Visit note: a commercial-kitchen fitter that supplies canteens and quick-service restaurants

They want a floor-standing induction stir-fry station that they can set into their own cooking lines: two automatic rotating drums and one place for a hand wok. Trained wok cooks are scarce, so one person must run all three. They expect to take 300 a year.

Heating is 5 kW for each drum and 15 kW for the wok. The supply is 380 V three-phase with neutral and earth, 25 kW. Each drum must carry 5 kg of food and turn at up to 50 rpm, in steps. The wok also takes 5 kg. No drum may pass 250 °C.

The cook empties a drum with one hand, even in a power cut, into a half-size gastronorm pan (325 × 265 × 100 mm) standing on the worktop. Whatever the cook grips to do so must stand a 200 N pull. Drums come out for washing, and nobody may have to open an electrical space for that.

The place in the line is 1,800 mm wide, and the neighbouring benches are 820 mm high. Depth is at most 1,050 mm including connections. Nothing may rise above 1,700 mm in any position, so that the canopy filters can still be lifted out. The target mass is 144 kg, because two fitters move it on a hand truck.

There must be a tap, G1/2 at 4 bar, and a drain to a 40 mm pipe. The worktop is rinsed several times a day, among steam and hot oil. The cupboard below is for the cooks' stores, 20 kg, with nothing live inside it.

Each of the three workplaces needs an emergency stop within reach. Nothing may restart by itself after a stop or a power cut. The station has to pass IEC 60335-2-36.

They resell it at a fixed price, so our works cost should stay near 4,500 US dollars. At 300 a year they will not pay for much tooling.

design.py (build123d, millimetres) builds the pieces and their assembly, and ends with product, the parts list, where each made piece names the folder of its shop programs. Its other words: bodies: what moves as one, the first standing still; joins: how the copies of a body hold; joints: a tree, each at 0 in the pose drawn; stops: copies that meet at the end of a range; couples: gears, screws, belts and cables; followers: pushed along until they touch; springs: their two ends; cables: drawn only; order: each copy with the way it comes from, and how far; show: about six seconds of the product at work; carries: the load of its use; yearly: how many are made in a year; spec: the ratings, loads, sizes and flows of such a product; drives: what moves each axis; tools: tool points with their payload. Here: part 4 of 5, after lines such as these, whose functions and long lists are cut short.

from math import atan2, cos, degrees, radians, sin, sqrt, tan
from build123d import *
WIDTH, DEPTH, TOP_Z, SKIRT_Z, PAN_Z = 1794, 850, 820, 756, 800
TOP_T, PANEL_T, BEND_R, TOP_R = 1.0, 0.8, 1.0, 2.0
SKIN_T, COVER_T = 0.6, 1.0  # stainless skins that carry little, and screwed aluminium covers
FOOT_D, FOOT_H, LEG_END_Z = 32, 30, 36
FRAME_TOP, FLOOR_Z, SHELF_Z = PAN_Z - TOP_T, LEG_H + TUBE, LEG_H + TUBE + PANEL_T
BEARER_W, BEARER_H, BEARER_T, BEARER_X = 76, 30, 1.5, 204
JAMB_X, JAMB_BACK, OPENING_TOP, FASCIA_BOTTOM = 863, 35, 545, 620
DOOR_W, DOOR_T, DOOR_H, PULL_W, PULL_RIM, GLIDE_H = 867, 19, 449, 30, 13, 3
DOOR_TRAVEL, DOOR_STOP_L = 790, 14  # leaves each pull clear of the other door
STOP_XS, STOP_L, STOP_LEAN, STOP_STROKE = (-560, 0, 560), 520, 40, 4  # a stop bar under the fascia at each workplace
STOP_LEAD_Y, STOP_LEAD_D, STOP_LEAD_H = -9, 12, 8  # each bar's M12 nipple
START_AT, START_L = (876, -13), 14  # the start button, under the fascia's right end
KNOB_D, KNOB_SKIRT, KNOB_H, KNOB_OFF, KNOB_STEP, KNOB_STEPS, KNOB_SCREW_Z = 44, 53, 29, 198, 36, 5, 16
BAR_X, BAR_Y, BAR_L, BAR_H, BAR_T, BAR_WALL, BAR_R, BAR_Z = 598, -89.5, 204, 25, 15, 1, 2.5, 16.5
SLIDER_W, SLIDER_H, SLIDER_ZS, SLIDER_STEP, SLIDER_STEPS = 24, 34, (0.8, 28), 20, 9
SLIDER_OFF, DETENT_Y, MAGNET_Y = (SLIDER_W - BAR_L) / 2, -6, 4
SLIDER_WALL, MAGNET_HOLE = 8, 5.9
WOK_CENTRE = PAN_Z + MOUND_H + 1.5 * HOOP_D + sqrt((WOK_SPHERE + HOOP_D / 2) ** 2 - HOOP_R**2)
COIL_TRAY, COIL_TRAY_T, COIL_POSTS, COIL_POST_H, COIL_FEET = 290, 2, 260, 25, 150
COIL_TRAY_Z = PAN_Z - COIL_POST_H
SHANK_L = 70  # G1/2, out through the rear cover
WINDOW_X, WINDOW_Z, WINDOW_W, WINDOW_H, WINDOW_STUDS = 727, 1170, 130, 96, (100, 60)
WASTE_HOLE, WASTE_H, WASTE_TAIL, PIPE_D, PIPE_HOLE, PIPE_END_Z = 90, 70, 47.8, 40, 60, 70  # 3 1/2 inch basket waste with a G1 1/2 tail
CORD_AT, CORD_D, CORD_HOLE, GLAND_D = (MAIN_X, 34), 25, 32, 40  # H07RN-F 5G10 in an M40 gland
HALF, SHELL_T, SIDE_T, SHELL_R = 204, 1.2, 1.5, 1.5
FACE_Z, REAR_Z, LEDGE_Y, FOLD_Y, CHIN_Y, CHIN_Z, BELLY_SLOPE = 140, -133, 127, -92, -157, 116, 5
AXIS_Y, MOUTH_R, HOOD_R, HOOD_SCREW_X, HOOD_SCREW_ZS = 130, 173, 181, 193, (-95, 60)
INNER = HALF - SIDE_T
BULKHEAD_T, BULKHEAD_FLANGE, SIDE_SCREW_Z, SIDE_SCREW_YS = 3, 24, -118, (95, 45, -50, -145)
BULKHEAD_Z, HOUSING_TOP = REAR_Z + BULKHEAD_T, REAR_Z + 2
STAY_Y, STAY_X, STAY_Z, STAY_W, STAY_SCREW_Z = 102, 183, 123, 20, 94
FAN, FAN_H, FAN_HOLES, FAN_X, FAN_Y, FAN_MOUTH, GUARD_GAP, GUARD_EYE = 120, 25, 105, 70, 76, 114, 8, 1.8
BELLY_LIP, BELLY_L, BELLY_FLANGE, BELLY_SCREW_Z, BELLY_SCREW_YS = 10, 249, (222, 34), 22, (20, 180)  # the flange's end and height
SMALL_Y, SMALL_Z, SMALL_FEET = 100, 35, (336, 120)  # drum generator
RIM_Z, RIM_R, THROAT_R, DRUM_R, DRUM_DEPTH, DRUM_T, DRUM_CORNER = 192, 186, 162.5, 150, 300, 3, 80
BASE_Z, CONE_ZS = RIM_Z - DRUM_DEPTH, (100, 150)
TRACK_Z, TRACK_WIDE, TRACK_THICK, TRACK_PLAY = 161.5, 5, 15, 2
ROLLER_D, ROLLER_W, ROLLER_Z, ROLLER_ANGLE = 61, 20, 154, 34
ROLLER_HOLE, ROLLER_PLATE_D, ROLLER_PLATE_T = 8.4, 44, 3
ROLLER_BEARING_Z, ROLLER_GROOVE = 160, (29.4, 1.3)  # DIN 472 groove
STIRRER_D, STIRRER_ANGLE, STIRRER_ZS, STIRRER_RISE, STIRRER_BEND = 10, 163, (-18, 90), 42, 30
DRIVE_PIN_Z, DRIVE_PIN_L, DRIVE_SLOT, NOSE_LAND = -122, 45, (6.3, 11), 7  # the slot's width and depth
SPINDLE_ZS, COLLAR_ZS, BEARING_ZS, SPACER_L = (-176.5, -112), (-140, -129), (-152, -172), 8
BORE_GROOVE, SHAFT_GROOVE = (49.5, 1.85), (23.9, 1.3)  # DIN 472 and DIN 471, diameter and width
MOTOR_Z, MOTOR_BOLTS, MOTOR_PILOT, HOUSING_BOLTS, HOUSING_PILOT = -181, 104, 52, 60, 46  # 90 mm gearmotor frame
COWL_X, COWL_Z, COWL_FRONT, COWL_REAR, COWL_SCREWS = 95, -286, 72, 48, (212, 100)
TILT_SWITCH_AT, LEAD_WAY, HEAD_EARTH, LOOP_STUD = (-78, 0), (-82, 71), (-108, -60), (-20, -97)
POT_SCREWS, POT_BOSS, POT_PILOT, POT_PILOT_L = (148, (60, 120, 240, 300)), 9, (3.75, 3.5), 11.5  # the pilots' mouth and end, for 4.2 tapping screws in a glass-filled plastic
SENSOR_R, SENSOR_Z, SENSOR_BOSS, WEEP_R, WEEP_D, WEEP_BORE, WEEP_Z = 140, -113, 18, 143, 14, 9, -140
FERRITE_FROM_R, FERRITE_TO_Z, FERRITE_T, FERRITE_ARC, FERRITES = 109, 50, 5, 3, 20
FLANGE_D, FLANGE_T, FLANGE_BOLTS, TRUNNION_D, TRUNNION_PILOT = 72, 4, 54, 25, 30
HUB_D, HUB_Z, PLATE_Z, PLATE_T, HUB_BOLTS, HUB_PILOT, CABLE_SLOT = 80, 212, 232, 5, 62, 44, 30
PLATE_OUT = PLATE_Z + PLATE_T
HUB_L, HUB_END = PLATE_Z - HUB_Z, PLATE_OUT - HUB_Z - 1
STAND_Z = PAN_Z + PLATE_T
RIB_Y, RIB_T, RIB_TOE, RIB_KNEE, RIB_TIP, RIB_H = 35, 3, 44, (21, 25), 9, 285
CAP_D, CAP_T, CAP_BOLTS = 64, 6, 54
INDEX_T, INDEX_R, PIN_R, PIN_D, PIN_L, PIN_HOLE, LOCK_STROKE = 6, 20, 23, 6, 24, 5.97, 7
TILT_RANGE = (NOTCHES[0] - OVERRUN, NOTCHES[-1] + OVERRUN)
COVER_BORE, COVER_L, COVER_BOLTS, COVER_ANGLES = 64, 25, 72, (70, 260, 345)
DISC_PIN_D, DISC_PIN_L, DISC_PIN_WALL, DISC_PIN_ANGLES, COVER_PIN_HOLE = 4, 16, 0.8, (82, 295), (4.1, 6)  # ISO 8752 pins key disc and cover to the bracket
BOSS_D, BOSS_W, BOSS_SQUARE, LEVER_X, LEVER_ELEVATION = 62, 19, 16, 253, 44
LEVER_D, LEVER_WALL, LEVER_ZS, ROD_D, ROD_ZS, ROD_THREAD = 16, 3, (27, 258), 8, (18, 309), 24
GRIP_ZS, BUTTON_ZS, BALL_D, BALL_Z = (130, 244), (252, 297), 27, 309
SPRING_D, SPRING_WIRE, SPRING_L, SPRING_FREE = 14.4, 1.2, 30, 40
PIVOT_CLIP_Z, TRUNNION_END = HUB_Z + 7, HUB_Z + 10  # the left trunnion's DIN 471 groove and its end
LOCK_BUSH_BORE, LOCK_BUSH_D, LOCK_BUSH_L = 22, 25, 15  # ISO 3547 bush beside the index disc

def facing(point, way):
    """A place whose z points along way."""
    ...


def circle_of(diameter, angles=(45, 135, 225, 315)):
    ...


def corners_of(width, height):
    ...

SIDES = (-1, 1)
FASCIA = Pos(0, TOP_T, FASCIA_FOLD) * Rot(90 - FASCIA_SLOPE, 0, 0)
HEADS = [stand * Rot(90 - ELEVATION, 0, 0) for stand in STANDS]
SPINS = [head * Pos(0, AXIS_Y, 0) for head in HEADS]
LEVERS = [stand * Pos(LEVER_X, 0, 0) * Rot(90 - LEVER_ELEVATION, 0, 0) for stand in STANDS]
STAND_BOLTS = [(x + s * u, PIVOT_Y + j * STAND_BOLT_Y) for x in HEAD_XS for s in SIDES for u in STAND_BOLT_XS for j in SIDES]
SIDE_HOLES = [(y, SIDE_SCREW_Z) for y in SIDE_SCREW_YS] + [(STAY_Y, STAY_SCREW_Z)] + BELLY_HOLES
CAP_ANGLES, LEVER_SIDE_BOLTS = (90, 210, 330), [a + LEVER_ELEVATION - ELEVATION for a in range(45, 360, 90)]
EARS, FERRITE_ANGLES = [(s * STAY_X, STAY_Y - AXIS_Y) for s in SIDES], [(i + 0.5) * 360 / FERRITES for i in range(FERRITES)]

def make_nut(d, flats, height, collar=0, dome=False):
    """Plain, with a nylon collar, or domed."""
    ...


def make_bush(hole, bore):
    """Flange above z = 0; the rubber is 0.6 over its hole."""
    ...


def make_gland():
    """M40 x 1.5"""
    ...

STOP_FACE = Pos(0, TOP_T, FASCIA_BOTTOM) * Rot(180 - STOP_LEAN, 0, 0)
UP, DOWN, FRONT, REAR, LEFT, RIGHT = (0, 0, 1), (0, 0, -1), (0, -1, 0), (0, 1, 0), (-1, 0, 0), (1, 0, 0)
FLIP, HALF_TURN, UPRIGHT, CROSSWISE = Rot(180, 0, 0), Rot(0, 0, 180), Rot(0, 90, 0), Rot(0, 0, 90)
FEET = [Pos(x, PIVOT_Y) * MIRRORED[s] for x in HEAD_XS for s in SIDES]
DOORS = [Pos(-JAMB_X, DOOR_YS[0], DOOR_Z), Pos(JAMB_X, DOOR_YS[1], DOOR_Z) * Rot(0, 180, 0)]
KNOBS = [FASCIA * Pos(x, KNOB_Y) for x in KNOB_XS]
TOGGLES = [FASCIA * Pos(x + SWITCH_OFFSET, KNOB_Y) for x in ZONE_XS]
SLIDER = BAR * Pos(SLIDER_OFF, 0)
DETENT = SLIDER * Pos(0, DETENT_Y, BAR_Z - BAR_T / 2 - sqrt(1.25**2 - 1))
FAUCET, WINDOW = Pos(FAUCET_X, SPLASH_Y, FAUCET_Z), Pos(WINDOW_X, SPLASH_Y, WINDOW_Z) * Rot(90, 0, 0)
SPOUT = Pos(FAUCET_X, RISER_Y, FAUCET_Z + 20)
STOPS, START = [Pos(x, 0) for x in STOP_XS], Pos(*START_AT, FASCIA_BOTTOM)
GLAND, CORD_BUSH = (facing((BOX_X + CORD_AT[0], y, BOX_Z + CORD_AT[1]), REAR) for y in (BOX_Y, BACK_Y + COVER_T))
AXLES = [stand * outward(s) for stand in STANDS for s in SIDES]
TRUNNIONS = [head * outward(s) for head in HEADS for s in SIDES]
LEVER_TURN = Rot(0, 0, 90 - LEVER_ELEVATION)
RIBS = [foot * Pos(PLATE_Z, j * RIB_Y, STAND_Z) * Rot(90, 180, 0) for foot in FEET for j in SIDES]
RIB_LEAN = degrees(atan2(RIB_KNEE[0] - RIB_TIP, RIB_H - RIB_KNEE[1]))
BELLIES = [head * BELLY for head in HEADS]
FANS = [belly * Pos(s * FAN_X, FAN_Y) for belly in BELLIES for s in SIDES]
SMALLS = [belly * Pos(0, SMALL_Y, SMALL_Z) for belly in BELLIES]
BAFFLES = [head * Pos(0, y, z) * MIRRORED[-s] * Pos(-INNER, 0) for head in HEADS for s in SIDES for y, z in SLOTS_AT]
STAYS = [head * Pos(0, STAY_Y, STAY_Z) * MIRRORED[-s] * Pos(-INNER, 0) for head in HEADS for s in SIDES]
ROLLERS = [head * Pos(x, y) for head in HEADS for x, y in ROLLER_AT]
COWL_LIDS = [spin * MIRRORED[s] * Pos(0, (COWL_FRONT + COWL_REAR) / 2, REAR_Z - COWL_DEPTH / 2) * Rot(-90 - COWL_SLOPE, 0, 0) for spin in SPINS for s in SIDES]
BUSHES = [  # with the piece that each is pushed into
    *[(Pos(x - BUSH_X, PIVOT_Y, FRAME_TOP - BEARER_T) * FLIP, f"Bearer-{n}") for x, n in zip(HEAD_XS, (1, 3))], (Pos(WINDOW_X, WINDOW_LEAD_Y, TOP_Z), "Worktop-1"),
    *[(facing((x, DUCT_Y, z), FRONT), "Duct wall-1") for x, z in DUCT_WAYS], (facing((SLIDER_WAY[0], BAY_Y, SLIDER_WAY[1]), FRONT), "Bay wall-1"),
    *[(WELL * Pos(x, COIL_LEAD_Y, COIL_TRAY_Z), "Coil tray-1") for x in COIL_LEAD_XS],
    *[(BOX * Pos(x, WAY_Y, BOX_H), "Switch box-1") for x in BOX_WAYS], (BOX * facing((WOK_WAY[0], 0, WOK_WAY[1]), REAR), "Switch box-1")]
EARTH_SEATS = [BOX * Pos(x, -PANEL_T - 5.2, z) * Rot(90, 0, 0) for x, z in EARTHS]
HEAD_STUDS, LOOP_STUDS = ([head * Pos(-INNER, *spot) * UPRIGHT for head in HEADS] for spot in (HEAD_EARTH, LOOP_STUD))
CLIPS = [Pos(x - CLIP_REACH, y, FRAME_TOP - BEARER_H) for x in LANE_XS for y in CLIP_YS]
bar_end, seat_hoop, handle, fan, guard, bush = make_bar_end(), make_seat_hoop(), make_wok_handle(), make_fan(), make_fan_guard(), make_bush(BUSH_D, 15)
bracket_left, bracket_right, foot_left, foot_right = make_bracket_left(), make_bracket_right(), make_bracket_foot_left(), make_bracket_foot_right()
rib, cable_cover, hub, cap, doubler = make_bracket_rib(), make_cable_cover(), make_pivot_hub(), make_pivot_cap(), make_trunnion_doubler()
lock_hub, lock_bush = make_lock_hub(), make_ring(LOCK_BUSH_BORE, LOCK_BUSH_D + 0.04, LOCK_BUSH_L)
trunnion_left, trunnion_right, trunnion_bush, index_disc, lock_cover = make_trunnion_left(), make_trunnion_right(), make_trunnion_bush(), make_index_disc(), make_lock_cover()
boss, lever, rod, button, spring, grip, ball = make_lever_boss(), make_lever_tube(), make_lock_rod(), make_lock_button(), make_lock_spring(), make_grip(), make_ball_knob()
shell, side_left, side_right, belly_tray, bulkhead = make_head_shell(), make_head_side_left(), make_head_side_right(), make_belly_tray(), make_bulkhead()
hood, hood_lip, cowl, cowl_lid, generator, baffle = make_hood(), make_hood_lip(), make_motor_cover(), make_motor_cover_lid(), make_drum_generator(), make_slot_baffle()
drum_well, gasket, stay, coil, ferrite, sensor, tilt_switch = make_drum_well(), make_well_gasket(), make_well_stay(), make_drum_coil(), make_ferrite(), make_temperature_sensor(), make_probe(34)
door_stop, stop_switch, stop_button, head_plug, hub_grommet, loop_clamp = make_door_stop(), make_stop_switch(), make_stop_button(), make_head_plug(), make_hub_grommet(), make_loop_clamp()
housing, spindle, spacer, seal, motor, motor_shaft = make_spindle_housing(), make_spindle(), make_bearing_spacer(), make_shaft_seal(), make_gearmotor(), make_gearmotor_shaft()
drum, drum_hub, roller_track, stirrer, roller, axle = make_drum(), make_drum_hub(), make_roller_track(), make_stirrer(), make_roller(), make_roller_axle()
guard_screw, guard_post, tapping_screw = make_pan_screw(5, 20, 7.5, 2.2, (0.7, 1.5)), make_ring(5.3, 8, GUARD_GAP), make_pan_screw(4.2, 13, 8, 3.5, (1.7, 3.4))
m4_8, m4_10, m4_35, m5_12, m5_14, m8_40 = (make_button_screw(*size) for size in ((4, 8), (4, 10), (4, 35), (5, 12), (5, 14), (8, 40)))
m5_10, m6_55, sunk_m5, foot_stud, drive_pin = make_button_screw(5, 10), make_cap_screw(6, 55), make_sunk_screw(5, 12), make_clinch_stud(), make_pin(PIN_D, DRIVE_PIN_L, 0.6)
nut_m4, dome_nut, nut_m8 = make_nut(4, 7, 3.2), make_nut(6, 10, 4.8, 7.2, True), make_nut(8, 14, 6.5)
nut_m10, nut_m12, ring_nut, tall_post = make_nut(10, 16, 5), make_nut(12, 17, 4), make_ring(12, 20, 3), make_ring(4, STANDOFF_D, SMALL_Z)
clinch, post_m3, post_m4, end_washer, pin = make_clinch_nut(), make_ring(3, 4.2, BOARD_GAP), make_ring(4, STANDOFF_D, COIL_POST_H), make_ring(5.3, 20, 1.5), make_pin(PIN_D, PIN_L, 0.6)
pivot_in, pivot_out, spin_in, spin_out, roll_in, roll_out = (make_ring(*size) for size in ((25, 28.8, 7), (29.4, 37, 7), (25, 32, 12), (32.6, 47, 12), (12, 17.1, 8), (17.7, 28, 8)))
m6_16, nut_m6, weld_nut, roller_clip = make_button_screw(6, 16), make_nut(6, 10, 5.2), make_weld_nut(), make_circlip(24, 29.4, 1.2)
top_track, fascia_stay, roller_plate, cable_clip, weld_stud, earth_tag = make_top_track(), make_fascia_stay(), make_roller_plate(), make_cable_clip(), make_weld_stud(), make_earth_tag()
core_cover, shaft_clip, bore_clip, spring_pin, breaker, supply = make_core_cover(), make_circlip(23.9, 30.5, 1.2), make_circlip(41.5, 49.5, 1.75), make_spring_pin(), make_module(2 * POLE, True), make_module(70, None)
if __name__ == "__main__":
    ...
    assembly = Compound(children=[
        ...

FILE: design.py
        *[place * earth_tag for place in EARTH_SEATS],  # Earth tag
        *[place * Pos(0, 0, 1.6) * nut_m6 for place in EARTH_SEATS],  # Earth nut
        GLAND * make_gland(),  # Supply gland-1
        GLAND * Pos(0, 0, -PANEL_T) * FLIP * make_nut(GLAND_D, 50, 7),  # Gland nut-1
        CORD_BUSH * make_bush(CORD_HOLE, CORD_D + 0.4),  # Cord bush-1

        *[place * Pos(0, 0, PLATE_Z) * bracket_left for place in AXLES[::2]],  # Bracket left
        *[place * Pos(0, 0, PLATE_Z) * bracket_right for place in AXLES[1::2]],  # Bracket right
        *[place * Pos(0, 0, PAN_Z) * foot_left for place in FEET[::2]],  # Bracket foot left
        *[place * Pos(0, 0, PAN_Z) * foot_right for place in FEET[1::2]],  # Bracket foot right
        *[place * rib for place in RIBS],  # Bracket rib
        *[place * Pos(PLATE_Z - RIB_TIP, 0, STAND_Z + RIB_H) * Rot(0, 90 + RIB_LEAN, 0) * Pos(8, 0) * cable_cover for place in FEET[::2]],  # Cable cover
        *[Pos(x, y, FRAME_TOP - BEARER_T) * foot_stud for x, y in STAND_BOLTS],  # Foot stud
        *[Pos(x, y, STAND_Z) * dome_nut for x, y in STAND_BOLTS],  # Foot nut
        *[place * Pos(0, 0, HUB_Z) * hub for place in AXLES[::2]],  # Pivot hub
        *[place * Pos(0, 0, HUB_Z) * lock_hub for place in AXLES[1::2]],  # Lock hub
        *[place * Pos(0, 0, HUB_Z + HUB_END - LOCK_BUSH_L) * lock_bush for place in AXLES[1::2]],  # Lock bush
        *[place * Pos(0, 0, PLATE_Z) * hub_grommet for place in AXLES[::2]],  # Hub grommet
        *[place * Pos(x, y, PLATE_OUT - 0.1) * sunk_m5 for place in AXLES for x, y in circle_of(HUB_BOLTS)],  # Hub screw
        *[place * Pos(0, 0, HUB_Z) * pivot_out for place in AXLES],  # Pivot bearing outer
        *[place * Pos(0, 0, HUB_Z) * pivot_in for place in AXLES],  # Pivot bearing inner
        *[place * Pos(0, 0, PIVOT_CLIP_Z + SHAFT_GROOVE[1]) * FLIP * shaft_clip for place in TRUNNIONS[::2]],  # Pivot circlip
        *[place * Pos(0, 0, PLATE_OUT) * cap for place in AXLES[::2]],  # Pivot cap
        *[place * Pos(x, y, PLATE_OUT + CAP_T - 2) * m4_8 for place in AXLES[::2] for x, y in circle_of(CAP_BOLTS, CAP_ANGLES)],  # Pivot cap screw
        *[place * Pos(0, 0, PLATE_OUT) * index_disc for place in AXLES[1::2]],  # Index disc
        *[place * Pos(x, y, PLATE_Z) * spring_pin for place in AXLES[1::2] for x, y in circle_of(COVER_BOLTS, DISC_PIN_ANGLES)],  # Disc pin
        *[place * Pos(0, 0, PLATE_OUT + INDEX_T) * lock_cover for place in AXLES[1::2]],  # Lock cover
        *[place * Pos(x, y, PLATE_OUT + INDEX_T + COVER_L) * m4_35 for place in AXLES[1::2] for x, y in circle_of(COVER_BOLTS, COVER_ANGLES)],  # Lock cover screw

        *[place * Pos(0, 0, HALF) * trunnion_left for place in TRUNNIONS[::2]],  # Trunnion left
        *[place * Pos(0, 0, HALF - 5) * trunnion_bush for place in TRUNNIONS[::2]],  # Trunnion bush
        *[place * LEVER_TURN * Pos(0, 0, HALF) * trunnion_right for place in AXLES[1::2]],  # Trunnion right
        *[place * Pos(0, 0, INNER - PLATE_T) * doubler for place in TRUNNIONS],  # Trunnion doubler
        *[place * Pos(x, y, HALF + FLANGE_T) * m5_12 for place in TRUNNIONS for x, y in circle_of(FLANGE_BOLTS)],  # Trunnion screw, thread lock
        *[place * LEVER_TURN * Pos(0, 0, LEVER_X) * boss for place in AXLES[1::2]],  # Lever boss
        *[place * Pos(0, 0, LEVER_X + BOSS_W / 2) * end_washer for place in AXLES[1::2]],  # Lever washer
        *[place * Pos(0, 0, LEVER_X + BOSS_W / 2 + 1.5) * m5_10 for place in AXLES[1::2]],  # Lever screw, thread lock
        *[place * Pos(0, 0, LEVER_ZS[0]) * lever for place in LEVERS],  # Lever tube
        *[place * Pos(0, 0, GRIP_ZS[0]) * grip for place in LEVERS],  # Lever grip
        *[place * Pos(0, 0, ROD_ZS[0]) * rod for place in LEVERS],  # Lock rod
        *[place * facing((BOSS_W / 2 - 0.9, 0, PIN_R), LEFT) * pin for place in LEVERS],  # Lock pin
        *[place * Pos(0, 0, LEVER_ZS[1]) * spring for place in LEVERS],  # Lock spring
        *[place * Pos(0, 0, BUTTON_ZS[0]) * button for place in LEVERS],  # Lock button
        *[place * Pos(0, 0, BALL_Z) * ball for place in LEVERS],  # Ball knob

        *[place * shell for place in HEADS],  # Head shell
        *[place * side_left for place in HEADS],  # Head side left
        *[place * side_right for place in HEADS],  # Head side right
        *[place * baffle for place in BAFFLES],  # Slot baffle
        *[place * weld_stud for place in LOOP_STUDS],  # Loop stud
        *[place * Pos(0, 0, 2) * loop_clamp for place in LOOP_STUDS],  # Loop clamp
        *[place * Pos(0, 0, 3.6) * nut_m6 for place in LOOP_STUDS],  # Loop nut, thread lock
        *[place * weld_stud for place in HEAD_STUDS],  # Head earth stud
        *[place * Pos(0, 0, 2) * earth_tag for place in HEAD_STUDS],  # Head earth tag
        *[place * Pos(0, 0, 3.6) * nut_m6 for place in HEAD_STUDS],  # Head earth nut, thread lock
        *[place * facing((s * HALF, y, z), (s, 0, 0)) * m4_8 for place in HEADS for s in SIDES for y, z in SIDE_HOLES],  # Side screw, thread lock
        *[place * belly_tray for place in BELLIES],  # Belly tray
        *[place * facing((s * (INNER - SHELL_T), y, BELLY_SCREW_Z), (-s, 0, 0)) * clinch for place in BELLIES for s in SIDES for y in BELLY_SCREW_YS],  # Belly nut
        *[place * Pos(0, 0, SHELL_T) * fan for place in FANS],  # Head fan
        *[place * FLIP * Pos(x, y) * guard_post for place in FANS for x, y in corners_of(FAN_HOLES, FAN_HOLES)],  # Guard post
        *[place * FLIP * Pos(0, 0, GUARD_GAP) * guard for place in FANS],  # Fan guard
        *[place * FLIP * Pos(x, y, GUARD_GAP + GUARD_EYE) * guard_screw for place in FANS for x, y in corners_of(FAN_HOLES, FAN_HOLES)],  # Fan screw
        *[place * Pos(x, y, -SMALL_Z) * tall_post for place in SMALLS for x, y in corners_of(*SMALL_FEET)],  # Generator standoff
        *[place * generator for place in SMALLS],  # Drum generator
        *[place * Pos(x, y, 2) * m4_8 for place in SMALLS for x, y in corners_of(*SMALL_FEET)],  # Generator screw, thread lock
        *[place * Pos(0, 0, REAR_Z) * bulkhead for place in SPINS],  # Bulkhead
        *[place * facing((s * (INNER - BULKHEAD_T), y, SIDE_SCREW_Z), (-s, 0, 0)) * clinch for place in HEADS for s in SIDES for y in SIDE_SCREW_YS],  # Bulkhead nut
        *[place * Pos(*LEAD_WAY, BULKHEAD_Z) * bush for place in HEADS],  # Head bush
        *[place * Pos(0, SENSOR_R, SENSOR_Z) * sensor for place in SPINS],  # Temperature sensor
        *[place * Pos(*TILT_SWITCH_AT, REAR_Z) * tilt_switch for place in SPINS],  # Tilt switch
        *[place * Pos(*TILT_SWITCH_AT, BULKHEAD_Z) * nut_m12 for place in SPINS],  # Sensor nut
        *[place * Pos(0, 0, REAR_Z) * hood for place in SPINS],  # Hood
        *[place * Pos(0, 0, FACE_Z) * hood_lip for place in SPINS],  # Hood lip
        *[place * facing((s * HOOD_SCREW_X, LEDGE_Y + SKIN_T, z), REAR) * m4_8 for place in HEADS for s in SIDES for z in HOOD_SCREW_ZS],  # Hood screw, thread lock
        *[place * facing((s * HOOD_SCREW_X, LEDGE_Y - SIDE_T, z), FRONT) * clinch for place in HEADS for s in SIDES for z in HOOD_SCREW_ZS],  # Hood nut
        *[place * Pos(0, 0, REAR_Z) * cowl for place in SPINS],  # Motor cover
        *[place * cowl_lid for place in COWL_LIDS],  # Motor cover lid
        *[place * Pos(x, y, REAR_Z - SKIN_T) * FLIP * m4_8 for place in SPINS for x, y in corners_of(*COWL_SCREWS)],  # Motor cover screw, thread lock
        *[place * Pos(x, y, BULKHEAD_Z) * clinch for place in SPINS for x, y in corners_of(*COWL_SCREWS)],  # Motor cover nut

        *[place * drum_well for place in SPINS],  # Drum well
        *[place * Pos(0, 0, FACE_Z - SHELL_T) * gasket for place in SPINS],  # Well gasket
        *[place * Pos(x, y, REAR_Z) * FLIP * tapping_screw for place in SPINS for x, y in circle_of(*POT_SCREWS)],  # Well screw
        *[place * coil for place in SPINS],  # Drum coil
        *[place * Rot(0, 0, angle - FERRITE_ARC / 2) * ferrite for place in SPINS for angle in FERRITE_ANGLES],  # Ferrite bar
        *[place * stay for place in STAYS],  # Well stay

        *[place * facing((SIDE_T, 0, STAY_SCREW_Z - STAY_Z), RIGHT) * clinch for place in STAYS],  # Stay nut
        *[place * Pos(INNER - STAY_X, 0, -SIDE_T) * FLIP * tapping_screw for place in STAYS],  # Stay screw

        *[place * housing for place in SPINS],  # Spindle housing
        *[place * Pos(x, y, BULKHEAD_Z) * m5_14 for place in SPINS for x, y in circle_of(HOUSING_BOLTS)],  # Housing screw, thread lock
        *[place * Pos(0, 0, HOUSING_TOP - 7.5) * seal for place in SPINS],  # Shaft seal
        *[place * Pos(0, 0, z) * spin_out for place in SPINS for z in BEARING_ZS],  # Spindle bearing outer
        *[place * Pos(0, 0, z) * spin_in for place in SPINS for z in BEARING_ZS],  # Spindle bearing inner
        *[place * Pos(0, 0, BEARING_ZS[0] - SPACER_L) * spacer for place in SPINS],  # Bearing spacer
        *[place * Pos(0, 0, BEARING_ZS[1] - BORE_GROOVE[1]) * bore_clip for place in SPINS],  # Bore circlip
        *[place * Pos(0, 0, BEARING_ZS[1] - SHAFT_GROOVE[1]) * shaft_clip for place in SPINS],  # Shaft circlip
        *[place * spindle for place in SPINS],  # Spindle
        *[place * facing((0, -DRIVE_PIN_L / 2, DRIVE_PIN_Z), REAR) * drive_pin for place in SPINS],  # Drive pin
        *[place * Pos(0, 0, MOTOR_Z) * motor for place in SPINS],  # Gearmotor
        *[place * Pos(0, 0, MOTOR_Z) * motor_shaft for place in SPINS],  # Gearmotor shaft
        *[place * Pos(x, y, MOTOR_Z - 43) * FLIP * m6_55 for place in SPINS for x, y in circle_of(MOTOR_BOLTS)],  # Motor bolt
        *[place * drum for place in SPINS],  # Drum
        *[place * Pos(0, 0, BASE_Z) * drum_hub for place in SPINS],  # Drum hub
        *[place * Pos(0, 0, TRACK_Z) * roller_track for place in SPINS],  # Roller track
        *[place * Rot(0, 0, STIRRER_ANGLE - 180) * Pos(-sqrt(DRUM_R**2 - STIRRER_D**2 / 4), 0) * stirrer for place in SPINS],  # Stirrer
        *[place * Pos(0, 0, ROLLER_Z) * roller for place in ROLLERS],  # Roller
        *[place * Pos(0, 0, ROLLER_BEARING_Z) * roll_out for place in ROLLERS],  # Roller bearing outer
        *[place * Pos(0, 0, ROLLER_BEARING_Z) * roll_in for place in ROLLERS],  # Roller bearing inner
        *[place * Pos(0, 0, ROLLER_BEARING_Z + 8.05) * roller_clip for place in ROLLERS],  # Roller circlip
        *[place * Pos(0, 0, FACE_Z) * axle for place in ROLLERS],  # Roller axle
        *[place * Pos(0, 0, ROLLER_BEARING_Z + 8) * m8_40 for place in ROLLERS],  # Roller bolt, thread lock
        *[place * Pos(0, 0, FACE_Z - SHELL_T - ROLLER_PLATE_T) * roller_plate for place in ROLLERS],  # Roller plate
        *[place * Pos(0, 0, FACE_Z - SHELL_T - ROLLER_PLATE_T) * FLIP * nut_m8 for place in ROLLERS],  # Roller nut
    ])


# ---- Product

def copies(name, count, first=1):
    return [f"{name}-{first + i}" for i in range(count)]


def of(k, name, count=1):
    """The copies that belong to head or zone k, which has count of them."""
    return copies(name, count, k * count + 1)


def one(k, name):
    return f"{name}-{k + 1}"


def at(place, x=0, y=0, z=0):
    return [round(v, 3) for v in (place * Pos(x, y, z)).position]


def way(place, direction):
    return [round(v, 6) for v in (place * Pos(*direction)).position - place.position]


STEEL, ALUMINIUM, SHEET_ALUMINIUM = "stainless steel 304", "aluminium 6061-T6", "aluminium 5052-H32"
BRUSHED, NON_STICK = "stainless steel", "#1c1c1c paint"
MADE = {
    (STEEL, BRUSHED): [
        "Post", "Middle post", "Floor rail", "Top rail", "Cross rail", "Bearer", "Leg plate", "Leg", "Leg nut", "Floor", "Door track", "Top track", "Door stop", "Header", "Door", "Door pull",
        "Side panel left", "Side panel right", "Bay wall", "Duct wall", "Lead hood", "Core cover", "Worktop", "Drain sump", "Border left", "Border right", "Backsplash", "Splash cap", "Faucet stiffener", "Fascia", "Fascia end",
        "Fascia stay", "Board tray", "Slider bar", "Mound", "Switch box", "Switch box lid", "Bracket left", "Bracket right", "Bracket foot left", "Bracket foot right", "Bracket rib",
        "Cable cover", "Trunnion left", "Trunnion right", "Trunnion doubler", "Lever boss", "Lever tube", "Lock rod", "Head shell", "Head side left",
        "Head side right", "Slot baffle", "Belly tray", "Hood", "Hood lip", "Motor cover", "Motor cover lid", "Well stay", "Spindle", "Bearing spacer", "Roller axle", "Roller plate"],
    (STEEL, "polished stainless steel"): ["Seat hoop", "Wok handle", "Pivot cap", "Lock cover", "Lock button"],
    ("stainless steel 430", "polished stainless steel"): ["Wok"],
    ("stainless steel 430", NON_STICK): ["Drum", "Drum hub", "Stirrer", "Roller track"],
    ("stainless steel 420", BRUSHED): ["Index disc"],
    ("stainless spring steel 301", BRUSHED): ["Lock spring"],
    (ALUMINIUM, "anodised aluminium"): ["Knob", "Bar end", "Pivot hub", "Lock hub", "Spindle housing"],
    (SHEET_ALUMINIUM, "anodised aluminium"): ["Bulkhead"],
    (SHEET_ALUMINIUM, "aluminium"): ["Coil tray", "Back panel", "Splash cover", "Bay hatch"],
    ("acetal (POM)", "white plastic"): ["Slider"],
    ("PTFE", "white plastic"): ["Roller"],
    ("PPS-GF40", "black plastic"): ["Drum well"],
    ("FR4", "green plastic"): ["Control board", "Sensor board"],
}
STANDARD = {
    "ISO7380 M4x8": ["Back screw", "Splash screw", "Fascia screw", "Core screw", "Hatch screw", "Plug screw", "Box screw", "Lid screw", "Rail screw", "Bar screw", "Pivot cap screw", "Side screw, thread lock",
                     "Wok generator screw", "Generator screw, thread lock", "Hood screw, thread lock", "Motor cover screw, thread lock"],
    "ISO7380 M4x10": ["Tray screw", "Coil screw"], "ISO7380 M4x35": ["Lock cover screw"], "ISO7380 M5x10": ["Lever screw, thread lock"],
    "ISO7380 M5x12": ["Trunnion screw, thread lock"], "ISO7380 M5x14": ["Housing screw, thread lock"], "TAPPING 4.2x13": ["Well screw", "Stay screw"],
    "ISO7380 M6x16": ["Earth stud"], "ISO7380 M8x40": ["Roller bolt, thread lock"], "ISO4762 M6x55": ["Motor bolt"],
    "ISO10642 M5x12": ["Hub screw"], "ISO7045 M3x6": ["Board screw"], "ISO4026 M4x16": ["Knob set screw"],
    "ISO4032 M4": ["Display nut"], "ISO4032 M6": ["Earth nut", "Head earth nut, thread lock", "Loop nut, thread lock"], "ISO4035 M10x0.75": ["Switch nut"],
    "DIN1587 M6": ["Foot nut"],
}
HARDENED = {  # clinch fasteners must be harder than their stainless sheet
    "CLINCH M4": ["Belly nut", "Bulkhead nut", "Stay nut", "Hood nut", "Motor cover nut"], "STUD M6x14": ["Foot stud"],
    "STANDOFF M3x8": ["Board standoff"], "STANDOFF M4x25": ["Tray standoff"], "STANDOFF M4x35": ["Generator standoff"],
    "BEARING 6805": ["Pivot bearing outer", "Pivot bearing inner"], "BEARING 6005": ["Spindle bearing outer", "Spindle bearing inner"],
    "BEARING 6001": ["Roller bearing outer", "Roller bearing inner"],
}


def thread(male, d, pitch, start, end, x=0, y=0):
    return {"male": male, "d": d, "pitch": pitch, "from": [x, y, start], "to": [x, y, end]}


def along_y(male, d, pitch, start, end, x=0, z=0):
    return {"male": male, "d": d, "pitch": pitch, "from": [x, start, z], "to": [x, end, z]}


def unit(name, finish, material, grams, *threads, **more):
    return {"bought": name, "finish": finish, "material": material, "grams": grams, **({"threads": list(threads)} if threads else {}), **more}


G_HALF, G_WASTE = (21, 1.814), (WASTE_TAIL, 2.309)
GEARMOTOR = "brushless DC motor 24 V 60 W 2500 rpm with 50:1 gearhead, built-in driver and Hall encoder"
FAUCET_NAME, ROTARY, TOGGLE = "wall faucet G1/2 with swivel spout and quarter-turn valve", "rotary switch 5 V, 6 positions with detents and resistor ladder", "toggle switch 24 V 3 A, sealed, with detent"
DISPLAY, STOP_NAME, PLUNGER = "oval LED display unit 5 V 1 W, 130 x 96", "latching emergency stop bar 24 V 2 A, 520 long, two break contacts", "threaded spring ball plunger M4 x 8 with locking patch"
FAN_UNIT = unit("fan 24 V 6 W, 120 x 25", "black plastic", "PBT-GF30 V0", 170)
BOUGHT = {
    "Foot": unit("adjustable foot 32 mm with M16 stem", BRUSHED, STEEL, 130, thread(True, 16, 2, FOOT_H + 3, FOOT_H + 45)),
    "Door glide": unit("snap-in nylon glide 16 x 3", "white plastic", "PA6", 1),
    **dict.fromkeys([f"{name} weld nut" for name in ("Back", "Splash", "Fascia", "Floor", "Hatch", "Plug", "Box", "Lid", "Rail", "Core")], unit("tab weld nut M4, 22 x 10", BRUSHED, STEEL, 2.5, thread(False, 4, 0.7, 0, 4))),
    **dict.fromkeys(["Cable bush", "Head bush"], unit("rubber cable grommet 18 x 15", "black rubber", "silicone", 1)),
    "Cord bush": unit("rubber cable grommet 32 x 25", "black rubber", "rubber EPDM", 4),
    "Pipe bush": unit("rubber pipe grommet 60 x 40", "black rubber", "rubber EPDM", 18),
    "Hub grommet": unit("split flat-cable grommet 30 x 11 x 12", "black rubber", "silicone", 3),
    "Loop clamp": unit("rubber-lined P-clip 14, M6", "black rubber", STEEL, 7),
    "Head plug": unit("keyed, touch-proof plug and socket 250 V 32 A, 3 poles, crimp contacts", "black plastic", "PA6 V0", 60),
    "Trunnion bush": unit("flanged nylon cable bush 18 x 20 x 23", "white plastic", "PA6", 2),
    "Level readout": unit("LED readout module 5 V 0.2 W, 50 x 21", "black plastic", "PC V0", 18),
    "Rotary switch": unit(ROTARY, "grey plastic", "PBT-GF30 V0", 22, thread(True, 10, 0.75, -1, 6)),
    "Rotary switch shaft": unit(ROTARY, BRUSHED, STEEL, 6),
    "Run switch": unit(TOGGLE, "chrome", "PBT-GF30 V0", 24, thread(True, 12, 0.75, -1, 6)),
    "Run switch lever": unit(TOGGLE, "chrome", "brass C360", 3),
    "Run switch nut": unit("round panel nut M12 x 0.75", "chrome", STEEL, 4, thread(False, 12, 0.75, 0, 3)),
    "Detent plunger": unit(PLUNGER, BRUSHED, STEEL, 0.6, thread(True, 4, 0.7, 0, SLIDER_WALL)),
    "Detent ball": unit(PLUNGER, BRUSHED, "stainless steel 420", 0.06),
    "Emergency stop switch": unit(STOP_NAME, "yellow plastic", "PA6 V0", 75, thread(True, STOP_LEAD_D, 1, FASCIA_BOTTOM, FASCIA_BOTTOM + STOP_LEAD_H, y=STOP_LEAD_Y)),
    "Emergency stop button": unit(STOP_NAME, "red plastic", "PA6 V0", 50),
    "Ceramic bowl": unit("concave glass-ceramic bowl 330 x 5", "#26221f plastic", "glass", 1100),
    "Wok coil": unit("dished litz induction coil 15 kW with ferrites, thermistor and thermal cut-out", "copper", "copper", 1900,
                     *[thread(False, 4, 0.7, COIL_TRAY_Z - WOK_CENTRE, COIL_TRAY_Z - WOK_CENTRE + 14, x, y) for x, y in corners_of(COIL_FEET, COIL_FEET)]),
    "Wok fan": FAN_UNIT, "Head fan": FAN_UNIT,
    **dict.fromkeys(["Fan guard", "Wok fan guard"], unit("wire fan guard 120", "chrome", STEEL, 40)),
    "Wok fan screw": unit("self-tapping fan screw 5 x 12", BRUSHED, STEEL, 2, thread(True, 5, -1.6, 0, -12)),
    "Fan screw": unit("self-tapping fan screw 5 x 20", BRUSHED, STEEL, 3, thread(True, 5, -1.6, 0, -20)),
    "Guard post": unit("spacer 8 x 5.3 x 8", "chrome", STEEL, 2),
    "Slider magnet": {"bought": "MAGNET 6x8"},
    "Lead potting": unit("silicone potting compound", "grey rubber", "silicone", 0.4),
    "Cable clip": unit("edge clip with cable tie", "black plastic", "PA6", 2),
    **dict.fromkeys(["Earth tag", "Head earth tag"], unit("double earth tag M6, toothed", "tin", "copper", 5)),
    **dict.fromkeys(["Head earth stud", "Loop stud"], unit("flanged weld stud M6 x 10", BRUSHED, STEEL, 5, thread(True, 6, 1, 2, 12))),
    "Roller nut": unit("hexagon weld nut DIN 929 M8", BRUSHED, STEEL, 6, thread(False, 8, 1.25, 0, 6.5)),
    "Contactor fuse": unit("DIN rail fuse terminal 230 V with 1 A fuse", "grey plastic", "PA6 V0", 20),
    "Duct seal": unit("self-adhesive foam strip 12 x 8", "dark grey rubber", "foam", 10),
    "Wok generator": unit("induction generator 380 V 15 kW, 20 to 45 kHz, with fans, closed terminal box, pan detection and thermal cut-out", "aluminium", "aluminium 6063-T6", 7000),
    "Drum generator": unit("induction generator 220 V 5 kW, 20 to 45 kHz, sealed, with keyed touch-proof sockets, heat sink, pan detection and thermal cut-out", "aluminium", "aluminium 6063-T6", 2400),
    "Wok display": unit(DISPLAY, "chrome", "ABS V0", 110, *[thread(True, 4, 0.7, 0, -10, x, y) for x, y in corners_of(*WINDOW_STUDS)]),
    "Wok display window": unit(DISPLAY, "#5d6266 plastic", "glass", 35),
    "Faucet": unit(FAUCET_NAME, "chrome", STEEL, 470, along_y(True, *G_HALF, 0, SHANK_L)),
    "Faucet handle": unit(FAUCET_NAME, "chrome", STEEL, 130),
    "Faucet spout": unit(FAUCET_NAME, "chrome", STEEL, 240),
    "Back nut": unit("back nut G1/2", BRUSHED, STEEL, 13, thread(False, *G_HALF, 0, 6)),
    "Drain": unit("basket waste 3 1/2 inch with gasket and G1 1/2 tail", BRUSHED, STEEL, 190, thread(True, WASTE_HOLE - 2, 2, 0, -20), thread(True, *G_WASTE, -WASTE_H + 16, -WASTE_H)),
    "Drain basket": unit("lift-out strainer basket 74 x 30", BRUSHED, STEEL, 70),
    "Drain nut": unit("waste back nut M88 x 2", "white plastic", "PP", 24, thread(False, WASTE_HOLE - 2, 2, 0, 8)),
    "Waste washer": unit("flat sealing washer G1 1/2, 46 x 38 x 2", "black rubber", "rubber EPDM", 1),
    "Waste pipe": unit("waste pipe 40 with G1 1/2 union nut", "grey plastic", "PP", 160, thread(False, *G_WASTE, -1.6, 12)),
    "DIN rail": unit("DIN rail TS35 x 7.5", "zinc steel", "galvanised steel DX51D", 160),
    "Main breaker": unit("leakage circuit breaker 400 V 63 A 30 mA, 4 poles", "white plastic", "PA6 V0", 450),
    "Contactor": unit("modular contactor 400 V 63 A, 4 poles, coil 230 V", "white plastic", "PA6 V0", 380),
    "Wok breaker": unit("circuit breaker 400 V 32 A, 3 poles", "white plastic", "PA6 V0", 330),
    "Drum breaker": unit("circuit breaker 230 V 32 A, 2 poles", "white plastic", "PA6 V0", 220),
    "Control breaker": unit("circuit breaker 230 V 6 A, 1 pole and neutral", "white plastic", "PA6 V0", 120),
    "Safety relay": unit("modular safety relay 230 V, two 24 V stop channels, monitored manual start", "yellow plastic", "PA6 V0", 130),
    "Start button": unit("sealed piezo push button 24 V, M12, one make contact", "green plastic", "PBT-GF30 V0", 10, thread(True, 12, 1, 0, START_L)),
    "Power supply": unit("DIN rail power supply 230 V to 24 V 100 W", "grey plastic", "PC V0", 270),
    "Supply gland": unit("cable gland M40 x 1.5 for 19 to 28", "grey plastic", "PA6", 55, thread(True, GLAND_D, 1.5, 0, -12)),
    "Gland nut": unit("gland lock nut M40 x 1.5", "grey plastic", "PA6", 8, thread(False, GLAND_D, 1.5, 0, 7)),
    "Lock pin": unit("hardened dowel pin ISO 8734 C1, 6 x 24", BRUSHED, "stainless steel 420", 5),
    "Drive pin": unit("hardened dowel pin ISO 8734 C1, 6 x 45", BRUSHED, "stainless steel 420", 10),
    "Disc pin": unit("slotted spring pin ISO 8752 C, 4 x 16", BRUSHED, "stainless steel 420", 1),
    "Lock bush": unit("PTFE-lined wrapped bronze bush ISO 3547, 22 x 25 x 15", "brass", "phosphor bronze", 14),
    "Lever washer": unit("wide washer 5.3 x 20 x 1.5", BRUSHED, STEEL, 3),
    "Lever grip": unit("ribbed push-on grip 16 x 114", "black rubber", "rubber EPDM", 30),
    "Ball knob": unit("ball knob 27 with M8 thread", "#e8232a plastic", "bakelite", 14, thread(False, 8, 1.25, BUTTON_ZS[1] - BALL_Z, 3)),
    "Temperature sensor": unit("sealed infrared temperature sensor 24 V, M12, 15:1 optics, side lead, plastic body for 180 C", "black plastic", "PPS-GF40", 10, thread(True, 12, 1, 0, 12)),
    "Tilt switch": unit("ball tilt switch 24 V, M12", "black plastic", "PBT-GF30", 15, thread(True, 12, 1, 0, 12)),
    **dict.fromkeys(["Sensor nut", "Stop bar nut", "Start button nut"], unit("thin nut M12 x 1", BRUSHED, STEEL, 4, thread(False, 12, 1, 0, 4))),
    "Well gasket": unit("self-adhesive hollow silicone sponge D strip 6 x 7", "dark grey rubber", "foam", 10),
    "Drum coil": unit("cup-shaped litz induction coil 5 kW, wrapped, with thermistor, thermal cut-out and plugs", "copper", "copper", 1120),
    "Ferrite bar": unit("curved ferrite bar 195 x 8 x 5", "#2b2b2e plastic", "ferrite", 38.7),
    "Shaft seal": unit("rotary shaft seal 30 x 40 x 7", "brown rubber", "rubber FKM", 8),
    "Bore circlip": unit("circlip DIN 472 47 x 1.75", BRUSHED, "stainless spring steel 301", 7, flexible=True),
    "Roller circlip": unit("circlip DIN 472 28 x 1.2", BRUSHED, "stainless spring steel 301", 2, flexible=True),
    **dict.fromkeys(["Shaft circlip", "Pivot circlip"], unit("circlip DIN 471 25 x 1.2", BRUSHED, "stainless spring steel 301", 2, flexible=True)),
    "Gearmotor": unit(GEARMOTOR, "dark grey paint", "aluminium A380", 1950),
    "Gearmotor shaft": unit(GEARMOTOR, "steel", "steel C45", 60),
}
PIECES = {name: {"folder": name.lower().replace(" ", "_"), "material": material, "finish": finish} for (material, finish), names in MADE.items() for name in names}
PIECES |= {name: {"bought": size, "material": material, "finish": BRUSHED} for material, sizes in ((STEEL, STANDARD), ("stainless steel 420", HARDENED)) for size, names in sizes.items() for name in names}
PIECES |= BOUGHT
PIECES["Slider"]["threads"] = [thread(False, 4, 0.7, SLIDER_ZS[0], SLIDER_ZS[0] + SLIDER_WALL, y=DETENT_Y)]
PIECES["Lock rod"]["threads"] = [thread(True, 8, 1.25, ROD_ZS[1] - ROD_ZS[0] - ROD_THREAD, ROD_ZS[1] - ROD_ZS[0])]
PIECES["Lock button"]["threads"] = [thread(False, 8, 1.25, LEVER_ZS[1] + SPRING_L - BUTTON_ZS[0], BUTTON_ZS[1] - BUTTON_ZS[0])]

ON_HEAD = {
    "Head shell": 1, "Head side left": 1, "Head side right": 1, "Slot baffle": 4, "Side screw, thread lock": 14, "Belly tray": 1, "Belly nut": 4, "Head fan": 2, "Guard post": 8, "Fan guard": 2,
    "Fan screw": 8, "Generator standoff": 4, "Drum generator": 1, "Generator screw, thread lock": 4, "Bulkhead": 1, "Bulkhead nut": 8, "Head bush": 1, "Temperature sensor": 1, "Tilt switch": 1,
    "Sensor nut": 1, "Hood": 1, "Hood lip": 1, "Hood screw, thread lock": 4, "Motor cover": 1, "Motor cover lid": 2, "Motor cover screw, thread lock": 4, "Drum well": 1, "Well gasket": 1,
    "Well screw": 4, "Drum coil": 1, "Ferrite bar": FERRITES, "Well stay": 2, "Stay nut": 2, "Stay screw": 2, "Spindle housing": 1, "Housing screw, thread lock": 4, "Shaft seal": 1,
    "Spindle bearing outer": 2, "Bearing spacer": 1, "Bore circlip": 1, "Gearmotor": 1, "Motor bolt": 4, "Roller bearing inner": 2, "Roller axle": 2, "Roller bolt, thread lock": 2,
    "Roller plate": 2, "Roller nut": 2, "Trunnion left": 1, "Trunnion bush": 1, "Trunnion right": 1, "Trunnion doubler": 2, "Trunnion screw, thread lock": 8, "Pivot bearing inner": 2, "Pivot circlip": 1,
    "Lever boss": 1, "Lever washer": 1, "Lever screw, thread lock": 1, "Lever tube": 1, "Lever grip": 1, "Lock spring": 1,
    "Hood nut": 4, "Motor cover nut": 4, "Head earth stud": 1, "Head earth tag": 1, "Head earth nut, thread lock": 1, "Loop stud": 1, "Loop clamp": 1, "Loop nut, thread lock": 1}
ON_DRUM = {"Drum": 1, "Drum hub": 1, "Roller track": 1, "Stirrer": 1, "Spindle": 1, "Drive pin": 1, "Spindle bearing inner": 2, "Shaft circlip": 1, "Gearmotor shaft": 1}
BOTH = (0, 1)

bodies = {"frame": ["Worktop-1"], "slider": ["Slider-1", "Slider magnet-1", "Detent plunger-1"], "detent": ["Detent ball-1"], "spout": ["Faucet spout-1"], "tap": ["Faucet handle-1"]}
joints = [
    {"name": "wok power", "type": "slide", "on": "frame", "moves": "slider", "at": at(SLIDER, z=BAR_Z), "axis": RIGHT, "range": [0, SLIDER_STEP * SLIDER_STEPS], "holds_by": ["Detent ball-1", "Slider bar-1"]},
    {"name": "detent", "type": "slide", "on": "slider", "moves": "detent", "at": at(DETENT), "axis": way(FASCIA, UP), "range": [-0.8, 0]},
    {"name": "spout", "type": "hinge", "on": "frame", "moves": "spout", "at": at(SPOUT), "axis": UP, "range": [-80, 80], "holds_by": ["Faucet-1", "Faucet spout-1"]},
    {"name": "tap", "type": "hinge", "on": "frame", "moves": "tap", "at": at(FAUCET, y=-70), "axis": FRONT, "range": [0, 90], "holds_by": ["Faucet-1", "Faucet handle-1"]},
]
stops = [{"joint": "wok power", "at": end, "between": ["Slider-1", one(i, "Bar end")]} for i, end in enumerate((0, SLIDER_STEP * SLIDER_STEPS))]
couples, springs, drives, tools = [], [], [], []
for i, place in enumerate(STOPS):
    bodies[f"stop {i + 1}"] = [one(i, "Emergency stop button")]
    joints.append({"name": f"emergency stop {i + 1}", "type": "slide", "on": "frame", "moves": f"stop {i + 1}", "at": at(place * STOP_FACE, y=1, z=10), "axis": way(STOP_FACE, DOWN),
                   "range": [0, STOP_STROKE], "holds_by": [one(i, "Emergency stop switch"), one(i, "Emergency stop button")]})
for i, place in enumerate(KNOBS):
    name = f"{('heat', 'speed')[i % 2]} {i // 2 + 1}"
    bodies[name + " knob"] = [one(i, piece) for piece in ("Knob", "Knob set screw", "Rotary switch shaft")]
    joints.append({"name": name, "type": "hinge", "on": "frame", "moves": name + " knob", "at": at(place), "axis": way(place, DOWN), "range": [0, KNOB_STEP * KNOB_STEPS],
                   "holds_by": [one(i, "Rotary switch"), one(i, "Rotary switch shaft")]})
for k in BOTH:
    n, head, spin, lever = k + 1, HEADS[k], SPINS[k], LEVERS[k]
    bodies[f"head {n}"] = [copy for name, count in ON_HEAD.items() for copy in of(k, name, count)]
    bodies[f"drum {n}"] = [copy for name, count in ON_DRUM.items() for copy in of(k, name, count)]
    bodies[f"lock {n}"] = [one(k, name) for name in ("Lock rod", "Lock pin", "Lock button", "Ball knob")]
    bodies[f"door {n}"] = [one(k, "Door"), one(k, "Door pull"), *of(k, "Door glide", 2)]
    bodies[f"run lever {n}"] = [one(k, "Run switch lever")]
    joints += [
        {"name": f"tilt {n}", "type": "hinge", "on": "frame", "moves": f"head {n}", "at": at(head), "axis": RIGHT, "range": TILT_RANGE, "after": {f"lock {n}": LOCK_STROKE},
         "holds_by": [one(k, "Lock pin"), one(k, "Index disc")]},
        {"name": f"spin {n}", "type": "hinge", "on": f"head {n}", "moves": f"drum {n}", "at": at(spin, z=BEARING_ZS[0]), "axis": way(head, UP)},
        {"name": f"lock {n}", "type": "slide", "on": f"head {n}", "moves": f"lock {n}", "at": at(lever, z=BALL_Z), "axis": way(lever, DOWN), "range": [0, LOCK_STROKE]},
        {"name": f"door {n}", "type": "slide", "on": "frame", "moves": f"door {n}", "at": at(DOORS[k], DOOR_W / 2), "axis": (RIGHT, LEFT)[k], "range": [0, DOOR_TRAVEL], "lifts_off": True},
        {"name": f"run {n}", "type": "hinge", "on": "frame", "moves": f"run lever {n}", "at": at(TOGGLES[k], z=3), "axis": RIGHT, "range": [0, 30],
         "holds_by": [one(k, "Run switch"), one(k, "Run switch lever")]}]
    stops += [{"joint": f"tilt {n}", "at": end, "between": [one(k, "Lever tube"), one(k, "Lock cover")]} for end in TILT_RANGE]
    stops += [{"joint": f"lock {n}", "at": end, "between": [one(k, "Lock pin"), one(k, "Lever boss")]} for end in (0, LOCK_STROKE)]
    stops += [{"joint": f"door {n}", "at": 0, "between": [one(k, "Door pull"), f"Side panel {('left', 'right')[k]}-1"]},
              {"joint": f"door {n}", "at": DOOR_TRAVEL, "between": [one(k, "Door"), one(k, "Door stop")]}]
    springs.append({"copy": one(k, "Lock spring"), "from": [f"head {n}", at(lever, z=LEVER_ZS[1])], "to": [f"lock {n}", at(lever, z=LEVER_ZS[1] + SPRING_L)]})
    drives.append({"joint": f"spin {n}", "by": [one(k, "Gearmotor"), one(k, "Gearmotor shaft")], "rated": 9, "peak": 11.5, "speed": 300, "brake": False})
    tools.append({"on": one(k, "Drum"), "at": at(spin, y=-DRUM_R), "payload_kg": 5})
    for i in (2 * k, 2 * k + 1):
        bodies[f"roller {i + 1}"] = [one(i, "Roller"), one(i, "Roller bearing outer"), one(i, "Roller circlip")]
        joints.append({"name": f"roller {i + 1}", "type": "hinge", "on": f"head {n}", "moves": f"roller {i + 1}", "at": at(ROLLERS[i], z=TRACK_Z), "axis": way(head, UP)})
        couples.append({"follows": f"roller {i + 1}", "drive": f"spin {n}", "between": [one(i, "Roller"), one(k, "Roller track")], "friction": True})


MODULES = ["Contactor fuse-1", "Main breaker-1", "Contactor-1", "Wok breaker-1", *copies("Drum breaker", 2), "Control breaker-1", "Safety relay-1", *copies("Power supply", 2)]


def joined(how, firsts, seconds):
    """Each of the longer list with its share of the shorter one."""
    firsts, seconds = ([names] if isinstance(names, str) else names for names in (firsts, seconds))
    return [[first, seconds[i * len(seconds) // len(firsts)], how] for i, first in enumerate(firsts)]


# Frame, worktop, sump, bay, brackets, lever, tub and drum are TIG welded; lapped sheet is spot welded.
# The seams between borders and backsplash are welded too, but only seal: the worktop holds both.
# Bowl, readouts, coils, the hubs' grommets, the wells' necks and the brackets' feet are bedded in silicone; feet and wells are held by their screws, and the silicone only seals them.
# Each stop bar hangs on one nut, free to grow; it lies in the corner of fascia and header, and is pressed toward it.
# The left pivot bearings' outer rings are pressed into their hubs with retaining compound.
# A drum lies loose on its spindle's nose and its two rollers, whose flanges keep it in; with the rollers off, it draws out through the mouth.
joins = [
    *[[rail, post, "weld"] for name in ("Floor rail", "Top rail") for j in BOTH for rail in of(j, name) for post in (one(j, "Post"), one(j + 2, "Post"))],
    *joined("weld", copies("Post", 4), ["Cross rail-1", "Cross rail-4"]), *joined("weld", copies("Post", 4), ["Cross rail-5", "Cross rail-6"]),
    *[join for j in BOTH for join in joined("weld", copies("Cross rail", 2, 2), one(j, "Floor rail")) + joined("weld", copies("Bearer", 4), one(j, "Top rail"))],
    *joined("weld", ["Floor-1", "Top rail-2"], "Middle post-1"), *joined("weld", [*copies("Floor rail", 2), "Bay wall-1"], "Floor-1"), ["Bay wall-1", "Worktop-1", "weld"],
    *joined("weld", ["Top track-2", "Top rail-1", "Lead hood-1"], "Duct wall-1"), *joined("weld", copies("Door stop", 2), copies("Top track", 2)),
    *joined("weld", copies("Leg plate", 4), 2 * copies("Floor rail", 2)), *joined("weld", copies("Leg", 4), copies("Leg plate", 4)), *joined("weld", copies("Leg nut", 4), copies("Leg", 4)),
    *joined("weld", ["Door track-2", "Door track-1", "Top track-1", "Header-1"], ["Floor rail-1", "Door track-2", "Top track-2", "Top track-1"]),
    *joined("weld", copies("Fascia stay", 4), "Top rail-1"), ["Drain sump-1", "Worktop-1", "weld"], ["Faucet stiffener-1", "Worktop-1", "weld"],
    *joined("weld", copies("Core weld nut", 8), ["Bearer-1", "Bearer-3"]),
    *joined("clamp", copies("Cable clip", len(CLIPS)), ["Bearer-1", "Bearer-3"]), *joined("press", copies("Foot stud", 16), copies("Bearer", 4)),
    *joined("weld", ["Post-1", "Post-3"], "Top track-2"), *joined("weld", copies("Post", 4), ["Side panel left-1", "Side panel right-1"]),
    *joined("weld", copies("Door pull", 2), copies("Door", 2)), *joined("snap", copies("Door glide", 4), copies("Door", 2)),
    *joined("weld", copies("Back weld nut", 9), ["Side panel left-1", "Side panel right-1", "Bay wall-1"]), *joined("weld", copies("Fascia weld nut", 4), "Header-1"),
    *joined("weld", copies("Hatch weld nut", 6) + copies("Box weld nut", 4), "Bay wall-1"), *joined("weld", copies("Plug weld nut", 4), "Duct wall-1"), *joined("weld", copies("Floor weld nut", 4), "Floor-1"),
    *joined("weld", copies("Splash weld nut", 4), "Backsplash-1"), *joined("weld", copies("Splash weld nut", 3, 5), "Splash cap-1"),
    *joined("weld", copies("Lid weld nut", 4) + copies("Rail weld nut", 2), "Switch box-1"),
    *joined("weld", ["Top rail-1", *copies("Bearer", 4), "Border left-1", "Border right-1", "Backsplash-1", "Mound-1"], "Worktop-1"),
    *joined("weld", ["Splash cap-1", "Faucet stiffener-1"], "Backsplash-1"), ["Seat hoop-1", "Mound-1", "weld"], ["Seat hoop-2", "Seat hoop-1", "weld"],
    *joined("weld", copies("Wok handle", 2), "Wok-1"), ["Wok-1", "Seat hoop-2", "rests"], ["Ceramic bowl-1", "Mound-1", "glue"], *joined("press", copies("Tray standoff", 4), "Worktop-1"),
    *joined("weld", copies("Fascia end", 2) + copies("Board tray", 2), "Fascia-1"), *joined("press", copies("Board standoff", 8), copies("Board tray", 2)),
    *joined("glue", copies("Level readout", 2), "Fascia-1"), ["Slider magnet-1", "Slider-1", "press"], *joined("glue", copies("Bar end", 2), "Sensor board-1"),
    ["Lead potting-1", "Bar end-1", "glue"], ["Duct seal-1", "Back panel-1", "glue"], ["Drain basket-1", "Drain-1", "rests"],
    *[[one(i, "Cable bush"), host, "press"] for i, (_, host) in enumerate(BUSHES)], ["Pipe bush-1", "Floor-1", "press"], ["Cord bush-1", "Back panel-1", "press"],
    *joined("snap", MODULES, "DIN rail-1"),
    *[join for side in ("left", "right") for join in joined("weld", copies(f"Bracket {side}", 2), copies(f"Bracket foot {side}", 2))],
    *[join for part in ("Bracket", "Bracket foot") for join in joined("weld", copies("Bracket rib", 8), [one(k, f"{part} {side}") for k in BOTH for side in ("left", "right")])],
    *joined("weld", ["Bracket rib-1", "Bracket rib-2", "Bracket rib-5", "Bracket rib-6"], copies("Cable cover", 2)), *joined("weld", copies("Cable cover", 2), copies("Bracket foot left", 2)),
    *joined("glue", copies("Bracket foot left", 2) + copies("Bracket foot right", 2), "Worktop-1"),
    *[join for name in ("Head earth stud", "Loop stud") for join in joined("weld", copies(name, 2), copies("Head side left", 2))],
    *joined("weld", copies("Slot baffle", 8), [one(k, f"Head side {side}") for k in BOTH for side in ("left", "right")]),
    *joined("weld", copies("Roller plate", 4), copies("Head shell", 2)), *joined("weld", copies("Roller nut", 4), copies("Roller plate", 4)),
    *joined("glue", copies("Hub grommet", 2), copies("Pivot hub", 2)), *joined("press", copies("Motor cover nut", 8), copies("Bulkhead", 2)),
    *joined("press", copies("Hood nut", 8), [one(k, f"Head side {side}") for k in BOTH for side in ("left", "right")]),
    *joined("press", copies("Pivot bearing outer", 4), [one(k, f"{name} hub") for k in BOTH for name in ("Pivot", "Lock")]),
    *joined("press", copies("Lock bush", 2), copies("Lock hub", 2)), *joined("snap", copies("Pivot circlip", 2), copies("Trunnion left", 2)),
    *[join for name in ("Bracket right", "Index disc") for join in joined("press", copies("Disc pin", 4), copies(name, 2))],
    *joined("press", copies("Pivot bearing inner", 4), [one(k, f"Trunnion {side}") for k in BOTH for side in ("left", "right")]),
    *joined("weld", copies("Trunnion doubler", 4), [one(k, f"Head side {side}") for k in BOTH for side in ("left", "right")]),
    *joined("weld", [one(k, f"Head side {side}") for k in BOTH for side in ("left", "right")], copies("Head shell", 2)),
    *joined("weld", copies("Lever tube", 2), copies("Lever boss", 2)), *joined("press", copies("Lever grip", 2), copies("Lever tube", 2)), *joined("press", copies("Lock pin", 2), copies("Lock rod", 2)),
    *joined("press", copies("Belly nut", 8), copies("Belly tray", 2)), *joined("press", copies("Generator standoff", 8), copies("Belly tray", 2)),
    *joined("press", copies("Bulkhead nut", 16), copies("Bulkhead", 2)), *joined("press", copies("Head bush", 2), copies("Bulkhead", 2)),
    *joined("press", copies("Stay nut", 4), copies("Well stay", 4)), *joined("press", copies("Trunnion bush", 2), copies("Trunnion left", 2)),
    *joined("weld", copies("Hood lip", 2), copies("Hood", 2)), *joined("weld", copies("Motor cover lid", 4), copies("Motor cover", 2)),
    *[join for name in ("Bulkhead", "Well gasket", "Drum coil") for join in joined("glue", copies(name, 2), copies("Drum well", 2))],
    *joined("glue", copies("Ferrite bar", 2 * FERRITES), copies("Drum coil", 2)),
    *joined("press", copies("Shaft seal", 2), copies("Spindle housing", 2)), *joined("press", copies("Spindle bearing outer", 4), copies("Spindle housing", 2)),
    *joined("press", copies("Spindle bearing inner", 4), copies("Spindle", 2)), *joined("press", copies("Roller bearing outer", 4), copies("Roller", 4)),
    *joined("snap", copies("Bore circlip", 2), copies("Spindle housing", 2)), *joined("snap", copies("Shaft circlip", 2), copies("Spindle", 2)),
    *joined("snap", copies("Roller circlip", 4), copies("Roller", 4)), *joined("press", copies("Drive pin", 2), copies("Spindle", 2)), *joined("rests", copies("Drum hub", 2), copies("Spindle", 2)),
    *[join for name in ("Drum hub", "Roller track", "Stirrer") for join in joined("weld", copies(name, 2), copies("Drum", 2))],
]


# ---- Order of assembly

def put(names, direction=None, travel=40, place=Location()):
    names = [names] if isinstance(names, str) else names
    return {"put": names, **({"from": way(place, direction), "travel": travel} if direction else {})}


def group(name, *steps):
    return {"group": name, "steps": list(steps)}


def led(names, *path):
    return {"put": [names] if isinstance(names, str) else names, "path": path}

def through_door(names, travel):
    """From the front, with the right door slid open."""
    return {**put(names, FRONT, travel), "aside": {copy: [-DOOR_TRAVEL, 0, 0] for copy in bodies["door 2"]}}


def bushes_in(*hosts):
    return [one(i, "Cable bush") for i, (_, host) in enumerate(BUSHES) if host.startswith(hosts)]


def bracket_steps(k, j):
    i, side, out = 2 * k + j, ("left", "right")[j], (LEFT, RIGHT)[j]
    inward = (RIGHT, LEFT)[j]
    return group(f"bracket {i + 1}", put(one(k, f"Bracket foot {side}")), put(one(k, f"Bracket {side}"), UP), put(of(i, "Bracket rib", 2), inward, 60),
                 *([put(f"@lock hub {k + 1}", inward)] if j else [put(one(k, "Cable cover"), inward), put(one(k, "Pivot hub"), inward)]), put(of(i, "Hub screw", 4), out),
                 *([] if j else [led(one(k, "Hub grommet"), (0, 0, 24), (40, 0, 0))]),
                 put([one(i, "Pivot bearing outer"), one(i, "Pivot bearing inner")], inward),
                 *([put(of(k, "Disc pin", 2), out), put(one(k, "Index disc"), out)] if j else []))
